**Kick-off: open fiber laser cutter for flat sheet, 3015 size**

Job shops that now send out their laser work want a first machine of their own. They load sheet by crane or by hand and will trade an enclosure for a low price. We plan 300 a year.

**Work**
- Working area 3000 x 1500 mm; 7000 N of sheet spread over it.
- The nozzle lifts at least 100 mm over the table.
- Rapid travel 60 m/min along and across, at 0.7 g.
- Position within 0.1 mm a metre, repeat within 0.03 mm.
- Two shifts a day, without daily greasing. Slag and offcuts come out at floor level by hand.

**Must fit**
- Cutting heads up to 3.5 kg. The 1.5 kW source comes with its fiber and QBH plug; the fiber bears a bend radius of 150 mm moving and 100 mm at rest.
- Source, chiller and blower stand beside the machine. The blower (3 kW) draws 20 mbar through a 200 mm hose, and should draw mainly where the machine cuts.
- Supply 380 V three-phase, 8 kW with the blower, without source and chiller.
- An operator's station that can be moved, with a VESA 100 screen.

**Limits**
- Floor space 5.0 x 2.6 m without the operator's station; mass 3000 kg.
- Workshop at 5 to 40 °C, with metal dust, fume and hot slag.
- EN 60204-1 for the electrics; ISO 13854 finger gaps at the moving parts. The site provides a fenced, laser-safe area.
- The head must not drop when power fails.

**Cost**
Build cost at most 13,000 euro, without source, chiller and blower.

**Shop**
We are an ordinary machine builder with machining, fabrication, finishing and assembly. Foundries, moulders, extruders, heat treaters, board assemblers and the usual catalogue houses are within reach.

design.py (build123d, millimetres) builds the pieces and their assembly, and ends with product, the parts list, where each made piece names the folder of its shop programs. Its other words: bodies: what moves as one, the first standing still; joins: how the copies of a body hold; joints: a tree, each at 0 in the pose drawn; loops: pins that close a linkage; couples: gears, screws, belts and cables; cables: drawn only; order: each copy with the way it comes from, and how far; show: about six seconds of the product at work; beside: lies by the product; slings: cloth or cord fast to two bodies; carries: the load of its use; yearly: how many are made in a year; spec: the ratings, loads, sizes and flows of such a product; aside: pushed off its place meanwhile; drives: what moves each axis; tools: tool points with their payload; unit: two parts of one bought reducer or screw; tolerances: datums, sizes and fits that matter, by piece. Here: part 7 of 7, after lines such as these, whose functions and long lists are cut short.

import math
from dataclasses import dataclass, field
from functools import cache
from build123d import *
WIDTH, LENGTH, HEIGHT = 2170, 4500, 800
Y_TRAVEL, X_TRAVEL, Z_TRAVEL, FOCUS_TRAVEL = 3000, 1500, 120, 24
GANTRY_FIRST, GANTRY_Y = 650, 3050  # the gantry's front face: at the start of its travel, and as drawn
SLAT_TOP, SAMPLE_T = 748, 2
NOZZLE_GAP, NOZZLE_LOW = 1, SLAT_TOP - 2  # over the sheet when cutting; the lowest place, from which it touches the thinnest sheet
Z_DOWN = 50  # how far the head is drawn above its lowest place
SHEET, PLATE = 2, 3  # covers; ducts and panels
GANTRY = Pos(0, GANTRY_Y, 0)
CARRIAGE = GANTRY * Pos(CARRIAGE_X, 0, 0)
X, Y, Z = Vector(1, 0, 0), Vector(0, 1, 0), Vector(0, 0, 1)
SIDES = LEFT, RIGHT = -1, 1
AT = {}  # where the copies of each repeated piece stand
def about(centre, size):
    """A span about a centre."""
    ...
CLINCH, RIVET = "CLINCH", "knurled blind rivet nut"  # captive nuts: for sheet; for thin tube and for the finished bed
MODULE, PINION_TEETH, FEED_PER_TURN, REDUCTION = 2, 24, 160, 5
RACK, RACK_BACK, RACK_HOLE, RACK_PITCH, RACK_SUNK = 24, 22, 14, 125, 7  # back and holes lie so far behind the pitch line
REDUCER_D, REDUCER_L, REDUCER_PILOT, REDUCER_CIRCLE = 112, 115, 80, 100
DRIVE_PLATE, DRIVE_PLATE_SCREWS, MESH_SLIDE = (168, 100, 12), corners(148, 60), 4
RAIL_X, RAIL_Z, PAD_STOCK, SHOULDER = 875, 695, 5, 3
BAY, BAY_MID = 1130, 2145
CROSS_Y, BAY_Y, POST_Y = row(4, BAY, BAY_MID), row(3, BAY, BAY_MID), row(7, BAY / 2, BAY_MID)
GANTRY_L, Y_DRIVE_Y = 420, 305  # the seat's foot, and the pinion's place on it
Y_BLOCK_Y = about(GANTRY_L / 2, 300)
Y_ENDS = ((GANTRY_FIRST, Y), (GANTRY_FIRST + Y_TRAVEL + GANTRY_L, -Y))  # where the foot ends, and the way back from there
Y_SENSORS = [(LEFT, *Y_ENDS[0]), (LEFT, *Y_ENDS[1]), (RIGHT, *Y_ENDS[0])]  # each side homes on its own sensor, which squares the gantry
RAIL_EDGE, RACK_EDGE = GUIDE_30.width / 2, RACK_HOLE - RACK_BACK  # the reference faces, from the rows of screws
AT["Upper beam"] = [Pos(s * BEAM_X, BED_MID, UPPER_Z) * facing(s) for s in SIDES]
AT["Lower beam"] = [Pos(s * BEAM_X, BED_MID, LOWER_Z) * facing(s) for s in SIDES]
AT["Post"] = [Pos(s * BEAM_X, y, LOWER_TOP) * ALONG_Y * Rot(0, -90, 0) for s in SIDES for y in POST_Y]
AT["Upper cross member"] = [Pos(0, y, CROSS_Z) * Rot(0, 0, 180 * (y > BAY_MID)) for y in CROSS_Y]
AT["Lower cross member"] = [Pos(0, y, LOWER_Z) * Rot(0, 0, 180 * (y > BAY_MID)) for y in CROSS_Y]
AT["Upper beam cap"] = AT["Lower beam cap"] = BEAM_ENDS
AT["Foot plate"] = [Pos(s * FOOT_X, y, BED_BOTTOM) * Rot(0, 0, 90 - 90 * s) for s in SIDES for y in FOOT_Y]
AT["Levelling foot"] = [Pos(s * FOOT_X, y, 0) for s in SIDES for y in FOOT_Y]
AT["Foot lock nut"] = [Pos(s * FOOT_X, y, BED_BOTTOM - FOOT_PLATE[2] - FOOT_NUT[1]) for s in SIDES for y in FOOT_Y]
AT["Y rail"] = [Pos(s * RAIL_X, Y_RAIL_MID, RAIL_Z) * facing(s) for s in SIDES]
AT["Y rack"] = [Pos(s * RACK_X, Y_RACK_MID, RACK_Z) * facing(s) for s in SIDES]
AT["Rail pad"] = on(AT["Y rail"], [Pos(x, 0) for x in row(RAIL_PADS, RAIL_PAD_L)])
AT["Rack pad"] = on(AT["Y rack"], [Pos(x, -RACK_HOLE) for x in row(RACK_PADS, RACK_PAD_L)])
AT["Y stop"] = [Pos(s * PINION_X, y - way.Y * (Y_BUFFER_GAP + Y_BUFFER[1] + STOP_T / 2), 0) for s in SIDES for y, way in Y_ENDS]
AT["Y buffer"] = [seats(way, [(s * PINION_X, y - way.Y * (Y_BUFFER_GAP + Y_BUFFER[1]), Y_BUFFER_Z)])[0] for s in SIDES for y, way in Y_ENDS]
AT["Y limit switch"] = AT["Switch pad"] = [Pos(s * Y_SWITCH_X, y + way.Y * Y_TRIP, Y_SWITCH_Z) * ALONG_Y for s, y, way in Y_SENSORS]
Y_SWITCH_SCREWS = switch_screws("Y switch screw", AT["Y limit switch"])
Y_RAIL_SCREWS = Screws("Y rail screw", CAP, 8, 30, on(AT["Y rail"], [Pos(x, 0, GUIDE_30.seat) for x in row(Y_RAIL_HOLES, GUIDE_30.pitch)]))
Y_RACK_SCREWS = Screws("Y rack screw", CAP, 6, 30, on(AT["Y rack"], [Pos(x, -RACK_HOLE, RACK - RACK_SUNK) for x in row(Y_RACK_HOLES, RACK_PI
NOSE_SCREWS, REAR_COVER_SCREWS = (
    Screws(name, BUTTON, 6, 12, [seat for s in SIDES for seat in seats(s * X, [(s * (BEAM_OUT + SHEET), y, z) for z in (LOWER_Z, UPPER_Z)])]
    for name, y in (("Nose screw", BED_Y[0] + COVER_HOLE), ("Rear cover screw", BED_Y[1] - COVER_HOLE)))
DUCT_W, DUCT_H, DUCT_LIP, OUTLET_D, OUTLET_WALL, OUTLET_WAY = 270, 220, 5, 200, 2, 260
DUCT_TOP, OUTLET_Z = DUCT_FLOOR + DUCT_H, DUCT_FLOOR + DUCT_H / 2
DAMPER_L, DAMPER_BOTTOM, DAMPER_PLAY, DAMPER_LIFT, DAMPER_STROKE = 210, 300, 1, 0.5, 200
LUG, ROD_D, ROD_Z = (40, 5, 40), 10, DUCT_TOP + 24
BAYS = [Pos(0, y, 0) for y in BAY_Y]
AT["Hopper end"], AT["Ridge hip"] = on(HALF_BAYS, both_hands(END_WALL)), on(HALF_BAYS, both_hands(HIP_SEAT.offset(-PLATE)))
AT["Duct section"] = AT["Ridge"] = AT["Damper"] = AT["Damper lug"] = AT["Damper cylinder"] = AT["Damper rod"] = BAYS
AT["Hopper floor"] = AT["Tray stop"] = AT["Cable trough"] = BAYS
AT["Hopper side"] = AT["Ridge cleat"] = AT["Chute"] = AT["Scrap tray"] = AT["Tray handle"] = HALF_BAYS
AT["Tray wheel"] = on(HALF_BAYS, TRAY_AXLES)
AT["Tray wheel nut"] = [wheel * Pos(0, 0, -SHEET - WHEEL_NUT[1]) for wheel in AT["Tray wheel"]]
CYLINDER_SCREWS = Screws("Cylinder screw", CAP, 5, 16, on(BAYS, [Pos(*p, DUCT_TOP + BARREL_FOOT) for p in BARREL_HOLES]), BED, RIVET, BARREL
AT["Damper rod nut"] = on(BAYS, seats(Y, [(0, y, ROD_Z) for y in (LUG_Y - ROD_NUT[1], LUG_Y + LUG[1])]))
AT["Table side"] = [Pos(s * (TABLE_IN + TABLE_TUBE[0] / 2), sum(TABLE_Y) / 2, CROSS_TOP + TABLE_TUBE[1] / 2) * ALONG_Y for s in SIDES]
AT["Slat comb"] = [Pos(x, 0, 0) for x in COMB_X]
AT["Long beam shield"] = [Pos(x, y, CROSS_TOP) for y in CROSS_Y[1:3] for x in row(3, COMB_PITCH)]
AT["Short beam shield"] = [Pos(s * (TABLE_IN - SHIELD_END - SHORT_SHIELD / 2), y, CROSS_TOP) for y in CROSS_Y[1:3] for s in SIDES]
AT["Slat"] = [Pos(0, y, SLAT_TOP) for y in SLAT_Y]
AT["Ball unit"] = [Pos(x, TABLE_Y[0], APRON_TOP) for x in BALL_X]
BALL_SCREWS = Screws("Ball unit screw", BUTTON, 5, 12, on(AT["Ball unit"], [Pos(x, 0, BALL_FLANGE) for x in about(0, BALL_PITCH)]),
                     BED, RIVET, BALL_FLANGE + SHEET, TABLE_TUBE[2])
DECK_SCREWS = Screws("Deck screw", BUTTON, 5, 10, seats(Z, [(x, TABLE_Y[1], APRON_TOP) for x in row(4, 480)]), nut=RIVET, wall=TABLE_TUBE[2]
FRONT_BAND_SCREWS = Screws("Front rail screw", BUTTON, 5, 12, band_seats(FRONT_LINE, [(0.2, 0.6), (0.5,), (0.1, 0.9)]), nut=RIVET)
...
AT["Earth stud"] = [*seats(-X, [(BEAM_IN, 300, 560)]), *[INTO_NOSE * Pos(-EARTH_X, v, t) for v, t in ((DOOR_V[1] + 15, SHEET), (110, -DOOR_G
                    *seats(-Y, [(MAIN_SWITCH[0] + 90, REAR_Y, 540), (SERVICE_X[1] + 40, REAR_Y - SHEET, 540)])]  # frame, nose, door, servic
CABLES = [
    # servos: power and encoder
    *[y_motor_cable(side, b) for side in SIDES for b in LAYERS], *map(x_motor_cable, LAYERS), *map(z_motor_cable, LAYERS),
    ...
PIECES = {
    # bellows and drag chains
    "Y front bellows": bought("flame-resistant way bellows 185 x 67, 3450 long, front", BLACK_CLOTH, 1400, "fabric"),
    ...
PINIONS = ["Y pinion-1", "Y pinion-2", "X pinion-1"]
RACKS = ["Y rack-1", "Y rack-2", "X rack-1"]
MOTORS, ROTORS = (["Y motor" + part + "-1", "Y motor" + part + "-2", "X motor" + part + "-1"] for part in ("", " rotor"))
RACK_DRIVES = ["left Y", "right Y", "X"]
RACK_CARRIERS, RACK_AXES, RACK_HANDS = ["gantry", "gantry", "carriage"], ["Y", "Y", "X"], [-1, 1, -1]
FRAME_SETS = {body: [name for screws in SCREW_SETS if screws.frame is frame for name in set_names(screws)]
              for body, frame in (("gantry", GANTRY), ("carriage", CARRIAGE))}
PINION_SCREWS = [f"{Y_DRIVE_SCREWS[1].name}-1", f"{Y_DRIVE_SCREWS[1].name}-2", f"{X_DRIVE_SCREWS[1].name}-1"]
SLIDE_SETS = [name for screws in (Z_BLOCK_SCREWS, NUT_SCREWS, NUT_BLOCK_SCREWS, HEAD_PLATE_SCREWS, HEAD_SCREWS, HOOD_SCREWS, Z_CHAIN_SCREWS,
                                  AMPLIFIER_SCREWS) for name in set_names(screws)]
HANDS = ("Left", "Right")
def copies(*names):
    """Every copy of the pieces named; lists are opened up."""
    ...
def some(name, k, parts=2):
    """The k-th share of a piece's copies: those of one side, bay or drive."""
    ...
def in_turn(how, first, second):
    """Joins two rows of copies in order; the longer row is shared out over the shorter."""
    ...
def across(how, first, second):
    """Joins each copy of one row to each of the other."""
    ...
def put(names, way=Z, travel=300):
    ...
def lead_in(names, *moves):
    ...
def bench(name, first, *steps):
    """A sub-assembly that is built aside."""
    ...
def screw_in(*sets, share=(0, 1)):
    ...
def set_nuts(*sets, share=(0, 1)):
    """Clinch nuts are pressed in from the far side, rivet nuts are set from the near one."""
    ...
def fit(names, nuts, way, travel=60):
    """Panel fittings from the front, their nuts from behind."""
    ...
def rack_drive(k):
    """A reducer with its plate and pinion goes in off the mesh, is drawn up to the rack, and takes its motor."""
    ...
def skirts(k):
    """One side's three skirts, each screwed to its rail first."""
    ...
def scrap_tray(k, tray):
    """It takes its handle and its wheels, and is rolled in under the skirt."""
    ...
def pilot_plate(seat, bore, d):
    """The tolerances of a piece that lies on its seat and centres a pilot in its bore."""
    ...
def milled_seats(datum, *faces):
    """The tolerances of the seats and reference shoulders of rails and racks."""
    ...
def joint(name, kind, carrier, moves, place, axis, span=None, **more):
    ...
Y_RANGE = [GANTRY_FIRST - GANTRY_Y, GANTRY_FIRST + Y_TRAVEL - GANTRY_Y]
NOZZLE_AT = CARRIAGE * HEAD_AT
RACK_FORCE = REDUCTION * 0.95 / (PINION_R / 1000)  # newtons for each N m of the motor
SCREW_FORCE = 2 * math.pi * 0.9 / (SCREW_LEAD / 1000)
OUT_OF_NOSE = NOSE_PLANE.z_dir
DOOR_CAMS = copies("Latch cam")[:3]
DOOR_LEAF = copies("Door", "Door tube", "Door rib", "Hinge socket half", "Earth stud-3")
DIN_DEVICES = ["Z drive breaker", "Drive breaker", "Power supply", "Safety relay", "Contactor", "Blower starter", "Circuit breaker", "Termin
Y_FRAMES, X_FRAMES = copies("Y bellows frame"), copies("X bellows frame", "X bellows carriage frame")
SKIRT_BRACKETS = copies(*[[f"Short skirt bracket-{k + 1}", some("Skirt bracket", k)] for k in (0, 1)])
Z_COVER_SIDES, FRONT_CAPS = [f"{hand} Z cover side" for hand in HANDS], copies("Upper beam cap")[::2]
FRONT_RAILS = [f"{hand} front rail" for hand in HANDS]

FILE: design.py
NUT_WALLS = [(FRONT_BAND_SCREWS, FRONT_RAILS), (TRIM_SCREWS, FRONT_RAILS), (MIDDLE_BAND_SCREWS, "Middle rail"), (REAR_BAND_SCREWS, "Rear rail"),
             (SERVICE_SCREWS, "Rear cover"), (DECK_REAR_SCREWS, "Rear deck"), (LID_SCREWS, "Chain box"), (DISPLAY_SCREWS, "Left housing hood"),
             (SIGNAL_BOX_SCREWS, "X chain tray"), (Z_CHAIN_END_SCREWS, "Z cover hood"),
             (SHELL_SCREWS, "Desk shell"), (COMPUTER_SCREWS, "Desk body"), (DESK_SCREWS, "Column"), (BRACKET_SCREWS, "Column"),
             (CYLINDER_SCREWS, "Duct section"), (BALL_SCREWS, "Table front"), (DECK_SCREWS, "Table rear"), (SKIRT_SCREWS, SKIRT_BRACKETS),
             (MAIN_SWITCH_SCREWS, "Service panel"), (VALVE_SCREWS, "Gas panel"), (Z_LID_SCREWS, "Z cover lid"),
             (X_BELLOWS_SCREWS, "X bellows frame"), (X_BELLOWS_CARRIAGE_SCREWS, Z_COVER_SIDES), (DISTRIBUTOR_SCREWS, "Chain shelf"),
             (AMPLIFIER_SCREWS, "Head hood"), (REGULATOR_SCREWS, "Regulator niche"), (FAN_SCREWS, "Cabinet side"),
             *[(screws, "Electrical panel") for screws in (DEVICE_SCREWS, DIN_SCREWS, TRUNK_SCREWS)]]
PANEL_BOSSES = copies("Panel boss")[:len(PANEL_SCREWS.at)], copies("Panel boss")[len(PANEL_SCREWS.at):]
BAY_ENDS = [f"Upper cross member-{k + end}" for k in (1, 2, 3) for end in (1, 0)]

product = {
    "name": "Fiber laser cutting machine 3015, open gantry type",
    "yearly": 300,
    "pieces": PIECES,
    "bodies": {
        "bed": copies("Upper beam"),
        # A drag chain rolls between its two ends; it is listed with the moving one
        "gantry": [copy for copy in copies(
            "Y guide block", "Gantry foot", "Seat riser", "Seat pad", "Striker", "Pinion guard", "Beam dowel", "Gantry beam", "Beam grommet", "Beam end plate", "X rail", "X rack",
            "X stop", "X buffer", "X limit switch", "Fascia", "Left housing hood", "Right housing hood", "Housing outer wall", "Housing inner wall",
            "Height display", "X chain tray", "Tray arm", "Chain box", "Chain box lid", "Pump bracket", "Oil pump", "Signal box", "Y motor", "Y drag chain", "X chain end",
            "X left bellows", "X right bellows",
            [copies(name)[:2] for name in ("Drive plate", "Jack block", "Reducer case")], Y_FRAMES[4:], X_FRAMES[:2],
            "Emergency stop button-2", copies("Button nut")[-1], FRAME_SETS["gantry"]) if copy not in PINION_SCREWS],
        "carriage": [copy for copy in copies(
            "X guide block", "Carriage plate", "Z base", "Z base dowel", "Gusset", "Z rail", "Upper bearing block", "Lower bearing block", "Z motor plate",
            "Z motor", "Z limit switch", "Chain shelf", "Z cover hood", "Z cover lid", "Left Z cover side", "Right Z cover side", "X motor", "X drag chain",
            "Z chain end", "Z lower pad", "Z upper pad", "Z rail pin", "Z guard", "Oil distributor",
            "Drive plate-3", "Jack block-3", "Reducer case-3", X_FRAMES[2:], FRAME_SETS["carriage"]) if copy not in copies(PINION_SCREWS, SLIDE_SETS)],
        "slide": copies("Z guide block", "Ball nut", "Nut block", "Z slide", "Head plate", "Cutting head", "Ceramic ring", "Nozzle", "Fiber plug", "Chain spacer",
                        "Head hood", "Oil junction", "Sensor amplifier", "Z drag chain", SLIDE_SETS),
        "lens": copies("Focus lens"),
        "ball screw": copies("Ball screw", "Upper bearing", "Lower bearing", "Bearing lock nut", "Coupling", "Z motor rotor"),
        **{f"{name} pinion": [PINIONS[k], f"Reducer output-{k + 1}", PINION_SCREWS[k]] for k, name in enumerate(RACK_DRIVES)},
        **{f"{name} rotor": [ROTORS[k], f"Reducer input-{k + 1}"] for k, name in enumerate(RACK_DRIVES)},
        **{f"damper {k}": [f"Damper-{k}", f"Damper lug-{k}", f"Damper rod-{k}", *some("Damper rod nut", k - 1, 3)] for k in (1, 2, 3)},
        "door": copies(DOOR_LEAF, copies("Latch housing")[:3], copies("Latch nut")[:3], some("Stay pin", 1)),
        **{f"stay {part} {k}": [f"Stay {part}-{k}"] for k in (1, 2) for part in ("barrel", "rod")},
        **{f"latch {k + 1}": [cam, *copies("Latch knob")[k:k + 1]] for k, cam in enumerate(copies("Latch cam"))},
    },
    "joins": [
        # bed
        *in_turn("weld", "Post", "Lower beam"), *in_turn("weld", "Post", "Upper beam"),
        *across("weld", "Lower cross member", "Lower beam"), *across("weld", "Upper cross member", "Upper beam"),
        *[weld for name in ("Upper beam cap", "Rail pad", "Rack pad", "Y stop", SKIRT_BRACKETS, "Cheek standoff") for weld in in_turn("weld", name, "Upper beam")],
        *[weld for name in ("Lower beam cap", "Foot plate", SKIRT_BRACKETS) for weld in in_turn("weld", name, "Lower beam")],
        *in_turn("weld", "Tray standoff", copies("Post")[:4]), ["Latch keeper-1", "Lower beam-2", "weld"],
        *in_turn("weld", "Switch pad", [f"Upper beam-{SIDES.index(side) + 1}" for side, *_ in Y_SENSORS]),
        *[weld for bosses, k in zip(PANEL_BOSSES, (1, len(CROSS_Y))) for j, level in enumerate(("Lower", "Upper"))
          for weld in across("weld", bosses[j::2], f"{level} cross member-{k}")],
        ["Cabinet roof-1", "Upper cross member-1", "weld"], *across("weld", "Cabinet floor", ["Lower beam", "Lower cross member-1"]),
        *across("weld", "Cabinet back", ["Upper cross member-1", "Lower cross member-1"]), *in_turn("weld", "Cabinet wing", "Cabinet side"),
        *in_turn("weld", "Cabinet side", "Upper beam"), *in_turn("weld", "Cabinet side", "Lower beam"),
        *in_turn("weld", "Earth stud", ["Upper beam-2", "Nose cover", "Door", "Service panel", "Rear cover"]),
        *in_turn("weld", "Stay lug", FRONT_CAPS),
        # duct, hoppers and table
        *across("weld", "Duct floor", ["Lower cross member", "Duct section", "Duct front cap", "Duct rear cap"]),
        *in_turn("weld", ["Duct front cap", "Duct section", "Duct rear cap"], ["Duct section", "Duct rear cap", "Fume outlet"]),
        *in_turn("weld", "Hopper side", ["Upper beam-2", "Upper beam-1"] * len(BAYS)),
        *in_turn("weld", "Hopper end", [some("Hopper side", bay, len(BAYS))[k] for bay in range(len(BAYS)) for k in (0, 1, 1, 0)]),
        *in_turn("weld", "Hopper end", BAY_ENDS), *in_turn("weld", "Ridge cleat", BAY_ENDS), *in_turn("weld", "Damper lug", "Damper"),
        *in_turn("weld", "Ridge hip", "Ridge"), *across("weld", "Hopper floor", "Lower beam"), *in_turn("weld", "Chute", "Hopper floor"),
        *in_turn("weld", "Tray stop", "Hopper floor"), *in_turn("weld", "Tray handle", "Scrap tray"),
        *[weld for k, trough in enumerate(copies("Cable trough")) for weld in across("weld", trough, copies("Lower cross member")[k:k + 2])],
        *across("weld", "Table side", ["Table front", "Table rear", "Upper cross member"]),
        *across("weld", "Slat comb", ["Table front", "Table rear", "Upper cross member"]),
        *in_turn("rests", "Ridge", "Ridge cleat"), *across("rests", "Slat", "Slat comb"),
        *[join for name in ("Long beam shield", "Short beam shield") for join in in_turn("rests", name, copies("Upper cross member")[1:3])],
        *across("rests", "Sample sheet", copies("Slat")[1::9]),  # it lies on every slat, of which each ninth is listed
        # nose and door
        *across("weld", "Nose cover", ["Nose cheek", "Step cover", "Hinge pin half"]), *across("weld", "Step cover", "Step cheek"),
        *across("weld", "Door", ["Hinge socket half", "Door tube", "Door rib"]), *across("weld", "Door rib", "Door tube"), *across("glue", "Door gasket", "Nose cover"),
        *in_turn("press", "Latch knob", DOOR_CAMS), *across("weld", "Front trim", "Trim tube"), *across("weld", "Regulator niche", "Rear cover"),
        # panels
        *across("clamp", DIN_DEVICES, "DIN rail"), *across("press", "Board standoff", "Electrical panel"),
        # gantry and carriage
        *in_turn("weld", "Seat riser", "Gantry foot"), *in_turn("weld", "Seat pad", "Seat riser"), *in_turn("weld", "Striker", "Gantry foot"),
        *in_turn("weld", "Pinion guard", "Gantry foot"),
        *in_turn("press", "Beam dowel", "Seat pad"), *across("press", "Z base dowel", "Carriage plate"), *across("press", "Z rail pin", "Z base"),
        *[weld for wall in ("Housing outer wall", "Housing inner wall") for weld in in_turn("weld", wall, ["Left housing hood", "Right housing hood"])],
        *across("weld", "Z cover hood", Z_COVER_SIDES),
        *in_turn("clamp", ROTORS, "Reducer input"), *across("clamp", "Coupling", ["Ball screw", "Z motor rotor"]),
        *across("press", "Ball screw", ["Upper bearing", "Lower bearing"]),  # push fits: the lock nut holds the upper one, a circlip the lower
        ["Fiber plug-1", "Cutting head-1", "clamp"],  # a bayonet with a locking ring
        *in_turn("glue", ["Z lower pad", "Z upper pad"], ["Lower bearing block", "Upper bearing block"]),
        # captive nuts and grommets
        *[join for screws, walls in NUT_WALLS for join in in_turn("press" if screws.nut == CLINCH else "crimp", screws.part_name("nut"), walls)],
        ["Apron stud nut-1", "Table front-1", "crimp"],
        # A grommet is pushed in until its lip springs out behind the wall, or grips in the bore
        *across("press", "Slot grommet", "Left middle skirt"), *across("press", "Beam grommet", "Gantry beam"), *across("press", "Cable entry", "Cabinet back"),
        *across("press", "Column grommet", "Column"), *in_turn("press", "Conduit grommet", ["Column", "Cabinet floor"]),
        # bellows
        *in_turn("glue", ["Y front bellows"] * 2, Y_FRAMES[::2]), *in_turn("glue", ["Y rear bellows"] * 2, Y_FRAMES[1::2]),
        *in_turn("glue", ["X left bellows", "X right bellows"] * 2, X_FRAMES),
        # console
        *across("weld", "Base cross bar", ["Base side", "Column toe"]),
        *across("weld", "Column", ["Column cap", "Column toe", "Column blend"]), *across("weld", "Column blend", "Column toe"),
    ],
    "joints": [
        joint("Y", "slide", "bed", "gantry", GANTRY * Pos(0, GANTRY_L / 2, RAIL_Z), Y, Y_RANGE),
        joint("X", "slide", "gantry", "carriage", CARRIAGE * Pos(0, GIRDER_Y, X_RAIL_Z), X, [0, X_TRAVEL]),
        joint("Z", "slide", "carriage", "slide", CARRIAGE * SCREW_AXIS * Pos(0, 0, NUT_BLOCK_Z[1]), Z, [-Z_DOWN, Z_TRAVEL - Z_DOWN]),
        joint("focus", "slide", "slide", "lens", NOZZLE_AT * Pos(0, 0, LENS_Z), Z, list(about(0, FOCUS_TRAVEL))),
        joint("ball screw", "hinge", "carriage", "ball screw", CARRIAGE * SCREW_AXIS * Pos(0, 0, SCREW_Z[1]), Z),
        *[joint(f"{name} {part}", "hinge", RACK_CARRIERS[k], f"{name} {part}", DRIVES[k], Z) for k, name in enumerate(RACK_DRIVES) for part in ("pinion", "rotor")],
        *[joint(f"damper {k + 1}", "slide", "bed", f"damper {k + 1}", bay * Pos(0, 0, ROD_Z), Y, [0, DAMPER_STROKE]) for k, bay in enumerate(BAYS)],
        joint("door", "hinge", "bed", "door", AT["Hinge pin half"][0], X, [0, DOOR_OPEN], holds_by=["Stay barrel-1", "Stay rod-1"], after={f"latch {k}": 90 for k in (1, 2, 3)}),
        *[joint(f"stay eye {k + 1}", "hinge", "bed", f"stay barrel {k + 1}", place, X) for k, place in enumerate(AT["Stay barrel"])],
        *[joint(f"stay {k + 1}", "slide", f"stay barrel {k + 1}", f"stay rod {k + 1}", place * Pos(0, 0, STAY_BARREL[2]), Plane(place).z_dir, [0, STAY_STROKE])
          for k, place in enumerate(AT["Stay barrel"])],
        # A latch turns a quarter, between stops and detents inside its housing
        *[joint(f"latch {k + 1}", "hinge", "door" if cam in DOOR_CAMS else "bed", f"latch {k + 1}", place, Plane(place).z_dir,
                holds_by=[cam, f"Latch housing-{k + 1}"])
          for k, (cam, place) in enumerate(zip(copies("Latch cam"), AT["Latch cam"]))],
    ],
    "loops": [{"between": [f"stay rod {k + 1}", "door"], "at": list(spot), "axis": list(X)} for k, spot in enumerate(STAY_EYES[2:])],
    "couples": [
        *[{"follows": f"{name} pinion", "drive": RACK_AXES[k], "ratio": RACK_HANDS[k] * 360 / FEED_PER_TURN, "between": [PINIONS[k], RACKS[k]], "unit": True}
          for k, name in enumerate(RACK_DRIVES)],
        *[{"follows": f"{name} rotor", "drive": f"{name} pinion", "ratio": REDUCTION, "between": [f"Reducer input-{k + 1}", f"Reducer output-{k + 1}"], "unit": True}
          for k, name in enumerate(RACK_DRIVES)],
        {"follows": "ball screw", "drive": "Z", "ratio": -360 / SCREW_LEAD, "between": ["Ball screw-1", "Ball nut-1"], "unit": True},
    ],
    "drives": [
        *[{"joint": "Y", "by": [MOTORS[k], ROTORS[k]], "rated": round(7.2 * RACK_FORCE), "peak": round(21.5 * RACK_FORCE), "speed": 1000} for k in (0, 1)],
        {"joint": "X", "by": [MOTORS[2], ROTORS[2]], "rated": round(4.8 * RACK_FORCE), "peak": round(14.3 * RACK_FORCE), "speed": 1000},
        {"joint": "Z", "by": ["Z motor-1", "Z motor rotor-1"], "rated": round(1.27 * SCREW_FORCE), "peak": round(3.8 * SCREW_FORCE), "speed": 500, "brake": True},
        {"joint": "focus", "by": ["Cutting head-1", "Focus lens-1"], "rated": 20, "peak": 40, "speed": 100},
        *[{"joint": f"damper {k}", "by": [f"Damper cylinder-{k}", f"Damper rod-{k}"], "rated": 240, "peak": 240, "speed": 300} for k in (1, 2, 3)],
    ],
    # The payload is the heaviest head that the slide takes; it is counted on top of the one drawn
    "tools": [{"on": "Nozzle-1", "at": list(NOZZLE_AT.position), "payload_kg": 3.5}],
    "slings": [*[[copy, "bed", "gantry"] for copy in copies("Y front bellows", "Y rear bellows")],
               *[[copy, "gantry", "carriage"] for copy in copies("X left bellows", "X right bellows")]],
    # Supply rails
    #   3 x 380 V, 25 A: gland, main switch, terminal row, breaker; from there the blower's starter and socket (3 kW, 6.5 A), and the filter.
    #   Behind the filter and two contactors in series: a C16 breaker for the three 1.5 kW drives (4 A each, 17 A peak) and, on one phase and neutral,
    #   a C6 breaker for the Z drive (3 A, 9 A peak).
    #   24 V, 10 A, fed ahead of the contactors: controller, safety relay, console, filter fan (0.5 A), and through the safety relay the output board.
    #   Earth: from the terminal row to the studs of frame, nose, door, service panel and rear cover, and on to the head; the servos' by their cables.
    #   Laser source and chiller stand beside the machine and have their own supply.
    # Motors: each servo has a power cable (4 x 1.5 mm2) and an encoder cable from its own drive; the Z power cable also carries the brake's pair.
    # Output board: Z brake 0.3 A (by the Z drive's terminals), two gas valves 0.35 A each, three damper valves 0.13 A each, oil pump 0.85 A
    #   (by the controller's terminals and the trunk cable); the controller drives its inputs, and the starter's coil.
    # Controller: the three Y switches directly; X and Z switches, display and pump by the distribution box and its trunk cable; focus drive and
    #   height sensor's amplifier by the head cable; proportional valve by a cable of its own (24 V and 0 to 10 V); laser source by its socket;
    #   console by the conduit.
    # Stop circuit, category 1 to EN 60204-1: both stop buttons, each by a four-core lead of its own, and the chiller's contact lie in the safety relay's
    #   two channels. At once it drops the laser's enable and the output board's supply, so the gas valves shut and the Z brake closes, and calls the
    #   drives' quick stop. They hold their torque until the brake is shut; after 0.5 s the relay drops the torque and the contactors.
    "cables": CABLES,
    "order": [
        # the bed's weldment
        {"put": copies("Lower beam")}, put("Lower cross member"), put("Post"), put("Hopper floor", -Z, 100), put("Tray stop", -Z, 100),
        *[put(copies("Chute")[k::2]) for k in (0, 1)], put(["Duct floor", "Cable trough"]), *map(put, copies("Duct section")),
        put("Duct front cap", -Y), put("Duct rear cap", Y), put("Fume outlet", Y), put("Upper beam"), put("Upper cross member"),
        *[put([copies(cap)[k::2] for cap in ("Upper beam cap", "Lower beam cap")] + [PANEL_BOSSES[k]], way, 50) for k, way in enumerate((-Y, Y))],
        put("Cabinet back", -Y, 400), put("Cabinet side", -Y, 400), put(["Cabinet wing", "Cabinet floor", "Cabinet roof", "Stay lug"], -Y, 400),
        put("Foot plate", -Z, 100), *[put(copies(pad)[k::2], Z, 150) for pad in ("Rail pad", "Rack pad") for k in (0, 1)], put(["Y stop", "Switch pad"], Z, 150),
        *[put(some(SKIRT_BRACKETS, k), side * X, 100) for k, side in enumerate(SIDES)],
        put(["Tray standoff", "Cheek standoff-1"], -X, 100), put(["Latch keeper", "Cheek standoff-2"], X, 100),
        put("Hopper side", Z, 500), put("Hopper end", Z, 500), put("Ridge cleat"),
        put("Table side", Z, 150), put(["Table front", "Table rear"], Z, 150), put("Slat comb", Z, 150),
        # stress-relieved with nothing plated in it; then it takes its earth stud, is painted, its pads are milled, and it is set on its feet
        put("Earth stud-1", -X, 30),
        *[step for k, foot in enumerate(copies("Levelling foot")) for step in (
            bench(f"foot {k + 1}", foot, put(f"Foot lock nut-{k + 1}", Z, 80)), put(f"@foot {k + 1}", -Z, 100))],
        put("Conduit grommet-2", Z, 20), put("Cable entry", -Y, 20), put("Apron stud nut", Z, 16),
        *set_nuts(BALL_SCREWS, DECK_SCREWS, CYLINDER_SCREWS, FAN_SCREWS, SKIRT_SCREWS),
        # dampers and slats
        *[step for k in (1, 2, 3) for step in (
            bench(f"cylinder {k}", [f"Damper cylinder-{k}", f"Damper rod-{k}"], put(f"Damper rod nut-{2 * k - 1}", Y, 30)),
            bench(f"damper {k}", f"Damper-{k}", put(f"Damper lug-{k}", Z, 50), put(f"@cylinder {k}", -Y, 50), put(f"Damper rod nut-{2 * k}", Y, 20)),
            put(f"@damper {k}", Z, 500))],
        *screw_in(CYLINDER_SCREWS),
        *[step for k, ridge in enumerate(copies("Ridge")) for step in (bench(ridge.lower(), ridge, put(some("Ridge hip", k, len(BAYS)), Z, 200)), put(f"@{ridge.lower()}"))],
        put(["Long beam shield", "Short beam shield"], Z, 150), put("Slat", Z, 150),
        # panels
        put("Outlet filter", X, 100), put("Filter fan", -X, 100), *screw_in(FAN_SCREWS),
        bench("electrical panel", "Electrical panel", *set_nuts(DEVICE_SCREWS, DIN_SCREWS, TRUNK_SCREWS),
              put(["Board standoff", "DIN rail", "Wiring duct"], -Y, 50), *screw_in(DIN_SCREWS, TRUNK_SCREWS),
              *[lead_in(device, X * (DIN_X[1] + 40 - x), -Y * 200)
                for device, x in zip(copies(DIN_DEVICES), (Z_BREAKER_X, DRIVE_BREAKER_X, SUPPLY_X, SAFETY_RELAY_X, *CONTACTOR_X, STARTER_X, BREAKER_X, TERMINALS_X))],
              put(["Output board", "Servo drive", "Z servo drive", "Motion controller", "Mains filter"], -Y, 200), *screw_in(DEVICE_SCREWS, BOARD_SCREWS),
              put("Wiring duct lid", -Y, 50)),
        put("@electrical panel", -Y, 400), *screw_in(PANEL_SCREWS),
        bench("gas panel", "Gas panel", *set_nuts(VALVE_SCREWS),
              put(["Gas tee", "Gas valve", "Proportional valve", "Damper valve block"], Y, 50), *screw_in(VALVE_SCREWS)),
        put("@gas panel", Y, 700), *screw_in(GAS_PANEL_SCREWS),
        # Y axis
        put(["Y rail", "Y rack"], Z, 100), *screw_in(Y_RAIL_SCREWS, Y_RACK_SCREWS),
        *[put(copies("Y buffer")[k::2], way, 30) for k, (_, way) in enumerate(Y_ENDS)], put("Y limit switch", Z, 50), *screw_in(Y_SWITCH_SCREWS),
        *[lead_in(copies("Y guide block")[k::2], Y * (4250 - GANTRY_Y - y), Z * 100) for k, y in enumerate(Y_BLOCK_Y)],
        *[step for k in (0, 1) for step in (
            bench(f"{HANDS[k].lower()} seat", f"Gantry foot-{k + 1}", put(f"Seat riser-{k + 1}"), put(f"Seat pad-{k + 1}"), put(some("Striker", k), -Z, 50),
                  put(f"Pinion guard-{k + 1}", -Z, 50), put(f"Beam dowel-{k + 1}", Z, 30)), put(f"@{HANDS[k].lower()} seat", Z, 150))],
        *screw_in(Y_BLOCK_SCREWS), *rack_drive(0), *rack_drive(1),
        put(Y_FRAMES, Z, 100), *screw_in(Y_BELLOWS_SCREWS, Y_BELLOWS_FOOT_SCREWS), put(["Y front bellows", "Y rear bellows"], Z, 100),
        put("Gantry beam"), *screw_in(GIRDER_SCREWS),
        put(some("Beam grommet", 0), Z, 20), put(some("Beam grommet", 1), Y, 20), put("Fascia", -Y, 100), *screw_in(FASCIA_SCREWS),
        # X axis
        put(["X rail", "X rack", "X limit switch"], Z, 100), *screw_in(X_RAIL_SCREWS, X_RACK_SCREWS, X_SWITCH_SCREWS),
        *[put(copies("X guide block")[k::2], -X, 500) for k in (1, 0)],
        bench("carriage", "Carriage plate", put("Z base dowel", -Y, 30), put("Z base", -Y, 50), put("Gusset", Z, 150),
              *screw_in(Z_BASE_SCREWS, GUSSET_SCREWS, GUSSET_FOOT_SCREWS), put("Z rail pin", -Y, 30), put("Z guard", Y, 100), *screw_in(Z_GUARD_SCREWS)),
        put("@carriage"), *screw_in(X_BLOCK_SCREWS), *rack_drive(2),
        *[step for k, side in enumerate(SIDES) for step in (
            bench(f"{HANDS[k].lower()} X stop", f"X stop-{k + 1}", put(some("X buffer", k), -side * X, 30)),
            put(f"@{HANDS[k].lower()} X stop", Z, 100),
            put(f"Beam end plate-{k + 1}", side * X, 50))],
        *screw_in(X_STOP_SCREWS, END_SCREWS),
        # Z axis
        put(["Z rail", "Z limit switch"], -Y, 50), *screw_in(Z_RAIL_SCREWS, Z_SWITCH_SCREWS), *[put(copies("Z guide block")[k::2], Z, 500) for k in (0, 1)],

        bench("screw unit", ["Ball screw", "Ball nut"], put("Nut block", -Z, 160), *screw_in(NUT_SCREWS),
              put("Z lower pad", -Z, 60), put(["Lower bearing block", "Lower bearing"], -Z, 40), put("Z upper pad", Z, 80),
              put(["Upper bearing block", "Upper bearing"], Z, 80), put("Bearing lock nut", Z, 50), put("Coupling", Z, 30)),
        put("@screw unit", -Y, 100), *screw_in(SUPPORT_SCREWS), put("Z motor plate", Z, 200), *screw_in(MOTOR_PLATE_SCREWS),
        put(["Z motor", "Z motor rotor"], Z, 200), *screw_in(Z_MOTOR_SCREWS), put("Z slide", -Y, 60), *screw_in(Z_BLOCK_SCREWS, NUT_BLOCK_SCREWS),
        put("Oil junction", Z, 30), put("Head plate", -Y, 30), *screw_in(JUNCTION_SCREWS, HEAD_PLATE_SCREWS),
        bench("head", ["Cutting head", "Focus lens"], put("Ceramic ring", -Z, 30), put("Nozzle", -Z, 30), put("Fiber plug", Z, 50)),
        put("@head", -Y, 50), *screw_in(HEAD_SCREWS),
        # gantry covers, bellows and chains
        bench("X tray", "X chain tray", *set_nuts(SIGNAL_BOX_SCREWS), put(["X chain end", "Signal box"], Z, 60), *screw_in(X_CHAIN_END_SCREWS, SIGNAL_BOX_SCREWS)),
        put("Tray arm", -Z, 50), *screw_in(ARM_SCREWS), put("@X tray", Y, 300), *screw_in(X_TRAY_SCREWS, ARM_TRAY_SCREWS),
        lead_in("Pump bracket", -Z * 20, Y * 400), *screw_in(PUMP_BRACKET_SCREWS), put("Oil pump", Y, 30), *screw_in(PUMP_SCREWS),
        bench("shelf", "Chain shelf", *set_nuts(DISTRIBUTOR_SCREWS), put("Oil distributor", -Y, 30), *screw_in(DISTRIBUTOR_SCREWS)),
        put("@shelf", Z, 350), *screw_in(SHELF_SCREWS),
        bench("Z cover", "Z cover hood", *set_nuts(Z_CHAIN_END_SCREWS), put("Left Z cover side", -X, 30), put("Right Z cover side", X, 30),
              *set_nuts(X_BELLOWS_CARRIAGE_SCREWS), put("Z chain end", Z, 30), *screw_in(Z_CHAIN_END_SCREWS)),
        put("@Z cover", Z, 550),
        *[step for k, (side, name) in enumerate(zip(SIDES, ("X left bellows", "X right bellows"))) for step in (
            bench(name, X_FRAMES[k], *set_nuts(X_BELLOWS_SCREWS, share=(k, 2)), put(name, -side * X, 30), put(X_FRAMES[k + 2], -side * X, 30)), put(f"@{name}", Z, 400))],
        *screw_in(X_BELLOWS_SCREWS, X_BELLOWS_CARRIAGE_SCREWS, Z_COVER_SCREWS),
        *[step for k, side in enumerate(SIDES) for step in (
            bench(f"{HANDS[k].lower()} housing", f"{HANDS[k]} housing hood", *set_nuts(*[DISPLAY_SCREWS] * (side == LEFT)),
                  put(f"Housing outer wall-{k + 1}", side * X, 30), put(f"Housing inner wall-{k + 1}", -side * X, 30)),
            put(f"@{HANDS[k].lower()} housing", Z, 400))],
        bench("chain box", "Chain box", *set_nuts(LID_SCREWS)), put("@chain box", -X, 200), put("Height display", -Y, 30), *screw_in(HOUSING_SCREWS, DISPLAY_SCREWS),
        lead_in("X drag chain", X * 100, Z * 600), lead_in(X_CHAIN_SCREWS.name, -Z * 170, Y * 200),
        bench("Z lid", "Z cover lid", *set_nuts(Z_LID_SCREWS)), put("@Z lid", Z, 250), *screw_in(Z_LID_SCREWS),
        put("Chain spacer", Z, 100), put("Z drag chain", Z, 150), *screw_in(Z_CHAIN_SCREWS),
        bench("hood", "Head hood", *set_nuts(AMPLIFIER_SCREWS), put("Sensor amplifier", -X, 30), *screw_in(AMPLIFIER_SCREWS)), put("@hood", -Y, 150), *screw_in(HOOD_SCREWS),
        # nose, rear and skirts
        *[step for k, side in enumerate(SIDES) for step in (put([f"Stay barrel-{k + 1}", f"Stay rod-{k + 1}"], -side * X, 30), put(f"Stay pin-{k + 1}", -side * X, 30))],
        bench("door", "Door", put("Hinge socket half", OUT_OF_NOSE, 30), put(["Earth stud-3", "Door tube"], -OUT_OF_NOSE, 30), put("Door rib", -OUT_OF_NOSE, 30)),
        bench("nose", "Nose cover", put("Earth stud-2", -OUT_OF_NOSE, 30),
              *[put(f"Nose cheek-{k + 1}", side * X, 30) for k, side in enumerate(SIDES)], put("Step cover", Z, 50),
              *[put(f"Step cheek-{k + 1}", side * X, 30) for k, side in enumerate(SIDES)],
              put("@door", OUT_OF_NOSE, 100), *[put(f"Hinge pin half-{k + 1}", side * X, 30) for k, side in enumerate(SIDES)],
              {**put("Door gasket", OUT_OF_NOSE, 20), "aside": dict.fromkeys(DOOR_LEAF, list(OUT_OF_NOSE * 100))},  # once painted, with the door open
              *fit(copies("Latch housing")[:3], copies("Latch nut")[:3], OUT_OF_NOSE), put(DOOR_CAMS, -OUT_OF_NOSE, 45), put("Latch knob", OUT_OF_NOSE, 30)),
        put("@nose", -Y, 800), *screw_in(NOSE_SCREWS, CHEEK_SCREWS), *[put(f"Stay pin-{k + 3}", -side * X, 30) for k, side in enumerate(SIDES)],
        put("Apron", Z, 50), put(["Ball unit", "Apron stud"], Z, 50), *screw_in(BALL_SCREWS),
        bench("rear deck", "Rear deck", *set_nuts(DECK_REAR_SCREWS)), put("@rear deck", Z, 100), *screw_in(DECK_SCREWS),
        bench("rear cover", "Rear cover", put(["Earth stud-5", "Regulator niche"], -Y, 30), *set_nuts(SERVICE_SCREWS, REGULATOR_SCREWS),
              put("Filter regulator", Y, 100), *screw_in(REGULATOR_SCREWS)),
        put("@rear cover", Y, 250), *screw_in(REAR_COVER_SCREWS, DECK_REAR_SCREWS),
        bench("service panel", "Service panel", put("Earth stud-4", -Y, 30), *set_nuts(MAIN_SWITCH_SCREWS),
              *fit([*FITTINGS, "Main switch"], [f"{name} nut" for name in FITTINGS], Y, 80), *screw_in(MAIN_SWITCH_SCREWS)),
        put("@service panel", Y, 100), *screw_in(SERVICE_SCREWS),
        *skirts(0), *skirts(1), *screw_in(SKIRT_SCREWS),
        bench("trim", "Front trim", put("Trim tube", -OUT_OF_NOSE, 50)), put("@trim", OUT_OF_NOSE, 50),
        *[lead_in(some(TRIM_SCREWS.name, k), -side * X * 100, -OUT_OF_NOSE * 40, -Z * 80) for k, side in enumerate(SIDES)],
        bench("Y tray", "Y chain tray", put("Y chain end", Z, 50), *screw_in(Y_CHAIN_END_SCREWS)), put("@Y tray", -X, 150), *screw_in(Y_TRAY_SCREWS),
        lead_in("Y drag chain", -Y * 80, -X * 200), *screw_in(Y_CHAIN_SCREWS),
        bench("chain box lid", "Chain box lid", *fit("Emergency stop button-2", copies("Button nut")[-1], Z)), put("@chain box lid", -X, 250), *screw_in(LID_SCREWS),
        # scrap trays
        *[step for k, tray in enumerate(copies("Scrap tray")) for step in scrap_tray(k, tray)],
        # console
        bench("desk body", "Desk body", *set_nuts(COMPUTER_SCREWS)),
        bench("desk shell", "Desk shell", *set_nuts(SHELL_SCREWS), *fit(["Push button", "Emergency stop button-1"], copies("Button nut")[:-1], DESK_TOP.z_dir)),
        bench("console", "Base side", put("Base cross bar", Z, 50), put("Column toe", Z, 50), put("Column", Z, 50),
              put("Column cap", Z, 30), put("Column blend", Z - Y, 30), put("Castor", -Z, 30), *set_nuts(DESK_SCREWS, BRACKET_SCREWS),
              put("Column grommet", -Y, 20), put("Conduit grommet-1", Y, 20),
              put("@desk body", -Y, 50), *screw_in(DESK_SCREWS), put("Computer", -Y, 300), *screw_in(COMPUTER_SCREWS),
              put("@desk shell", -Y, 300), *screw_in(SHELL_SCREWS),
              put("Monitor bracket", -Y, 30), *screw_in(BRACKET_SCREWS), put("Monitor", -Y, 30), *screw_in(MONITOR_SCREWS)),
        put("@console", -X, 300), lead_in("Sample sheet", Z * 30, -Y * 4000),
    ],
    "show": [
        {"move": {"Y": -1000, "X": 420, "damper 2": DAMPER_STROKE}, "seconds": 1.5},
        {"move": {"Z": SLAT_TOP + SAMPLE_T + NOZZLE_GAP - NOZZLE_Z, "focus": -FOCUS_TRAVEL / 2}, "seconds": 0.6},
        {"light": True, "seconds": 0.2},
        {"move": {"X": 700}, "seconds": 0.7, "steady": True}, {"move": {"Y": -500}, "seconds": 0.9, "steady": True},
        {"move": {"X": 420}, "seconds": 0.7, "steady": True}, {"move": {"Y": -1000}, "seconds": 0.9, "steady": True},
        {"move": {"Z": Z_TRAVEL - Z_DOWN, "focus": 0}, "seconds": 0.5},
        {"move": {"Y": 0, "X": 0, "Z": 0, "damper 2": 0}, "seconds": 1.3},
    ],
    "tolerances": {
        "Drive plate": pilot_plate((DRIVE_PLATE[0] / 2 - 10, 0, -DRIVE_PLATE[2]), (0, 0, -DRIVE_PLATE[2] / 2), REDUCER_PILOT),
        "Z motor plate": pilot_plate((0, sum(Z_BASE_Y) / 2, Z_BASE_Z[1]), (0, Z_SCREW_Y, Z_MOTOR_Z - MOTOR_PLATE_T / 2), Z_MOTOR_PILOT),
        "Nut block": pilot_plate((0, SLIDE_FRONT + SLIDE_WEB, sum(NUT_BLOCK_Z) / 2), (0, Z_SCREW_Y, sum(NUT_BLOCK_Z) / 2), NUT_D),
        "Rail pad": milled_seats((0, 0, 0), (0, RAIL_EDGE, SHOULDER / 2)),
        "Rack pad": milled_seats((RACK_PITCH / 2, 0, 0), (0, RACK_EDGE, SHOULDER / 2)),
        "Gantry beam": milled_seats((0, GIRDER_Y, GIRDER_BOTTOM), *[face for edge, way, _, z in X_SEATS for face in ((0, edge + way * 3, z), (0, edge, z + SHOULDER / 2))]),
        "together": [["Carriage plate", "Z base"], ["Seat pad", "Gantry beam"]],
    },
    "carries": [{"on": copies("Slat"), "newtons": 7000}],
    "beside": copies("Base side", "Scrap tray"),  # the console and the scrap trays stand on their own wheels
    "spec": {
        "grams": 2_500_000, "volts": 380, "watts": 8000, "mates": [["Monitor bracket-1", "VESA 100"]],
        # Fume from the middle bay; gas, water and oil run in the hoses among the cables.
        "flows": [{"of": "air", "bar": 0.02, "in": [DUCT_W / 2 - PLATE, BAY_MID, OUTLET_Z], "out": [0, LENGTH - 10, OUTLET_Z], "open": {"damper 2": DAMPER_STROKE}}],
    },
}
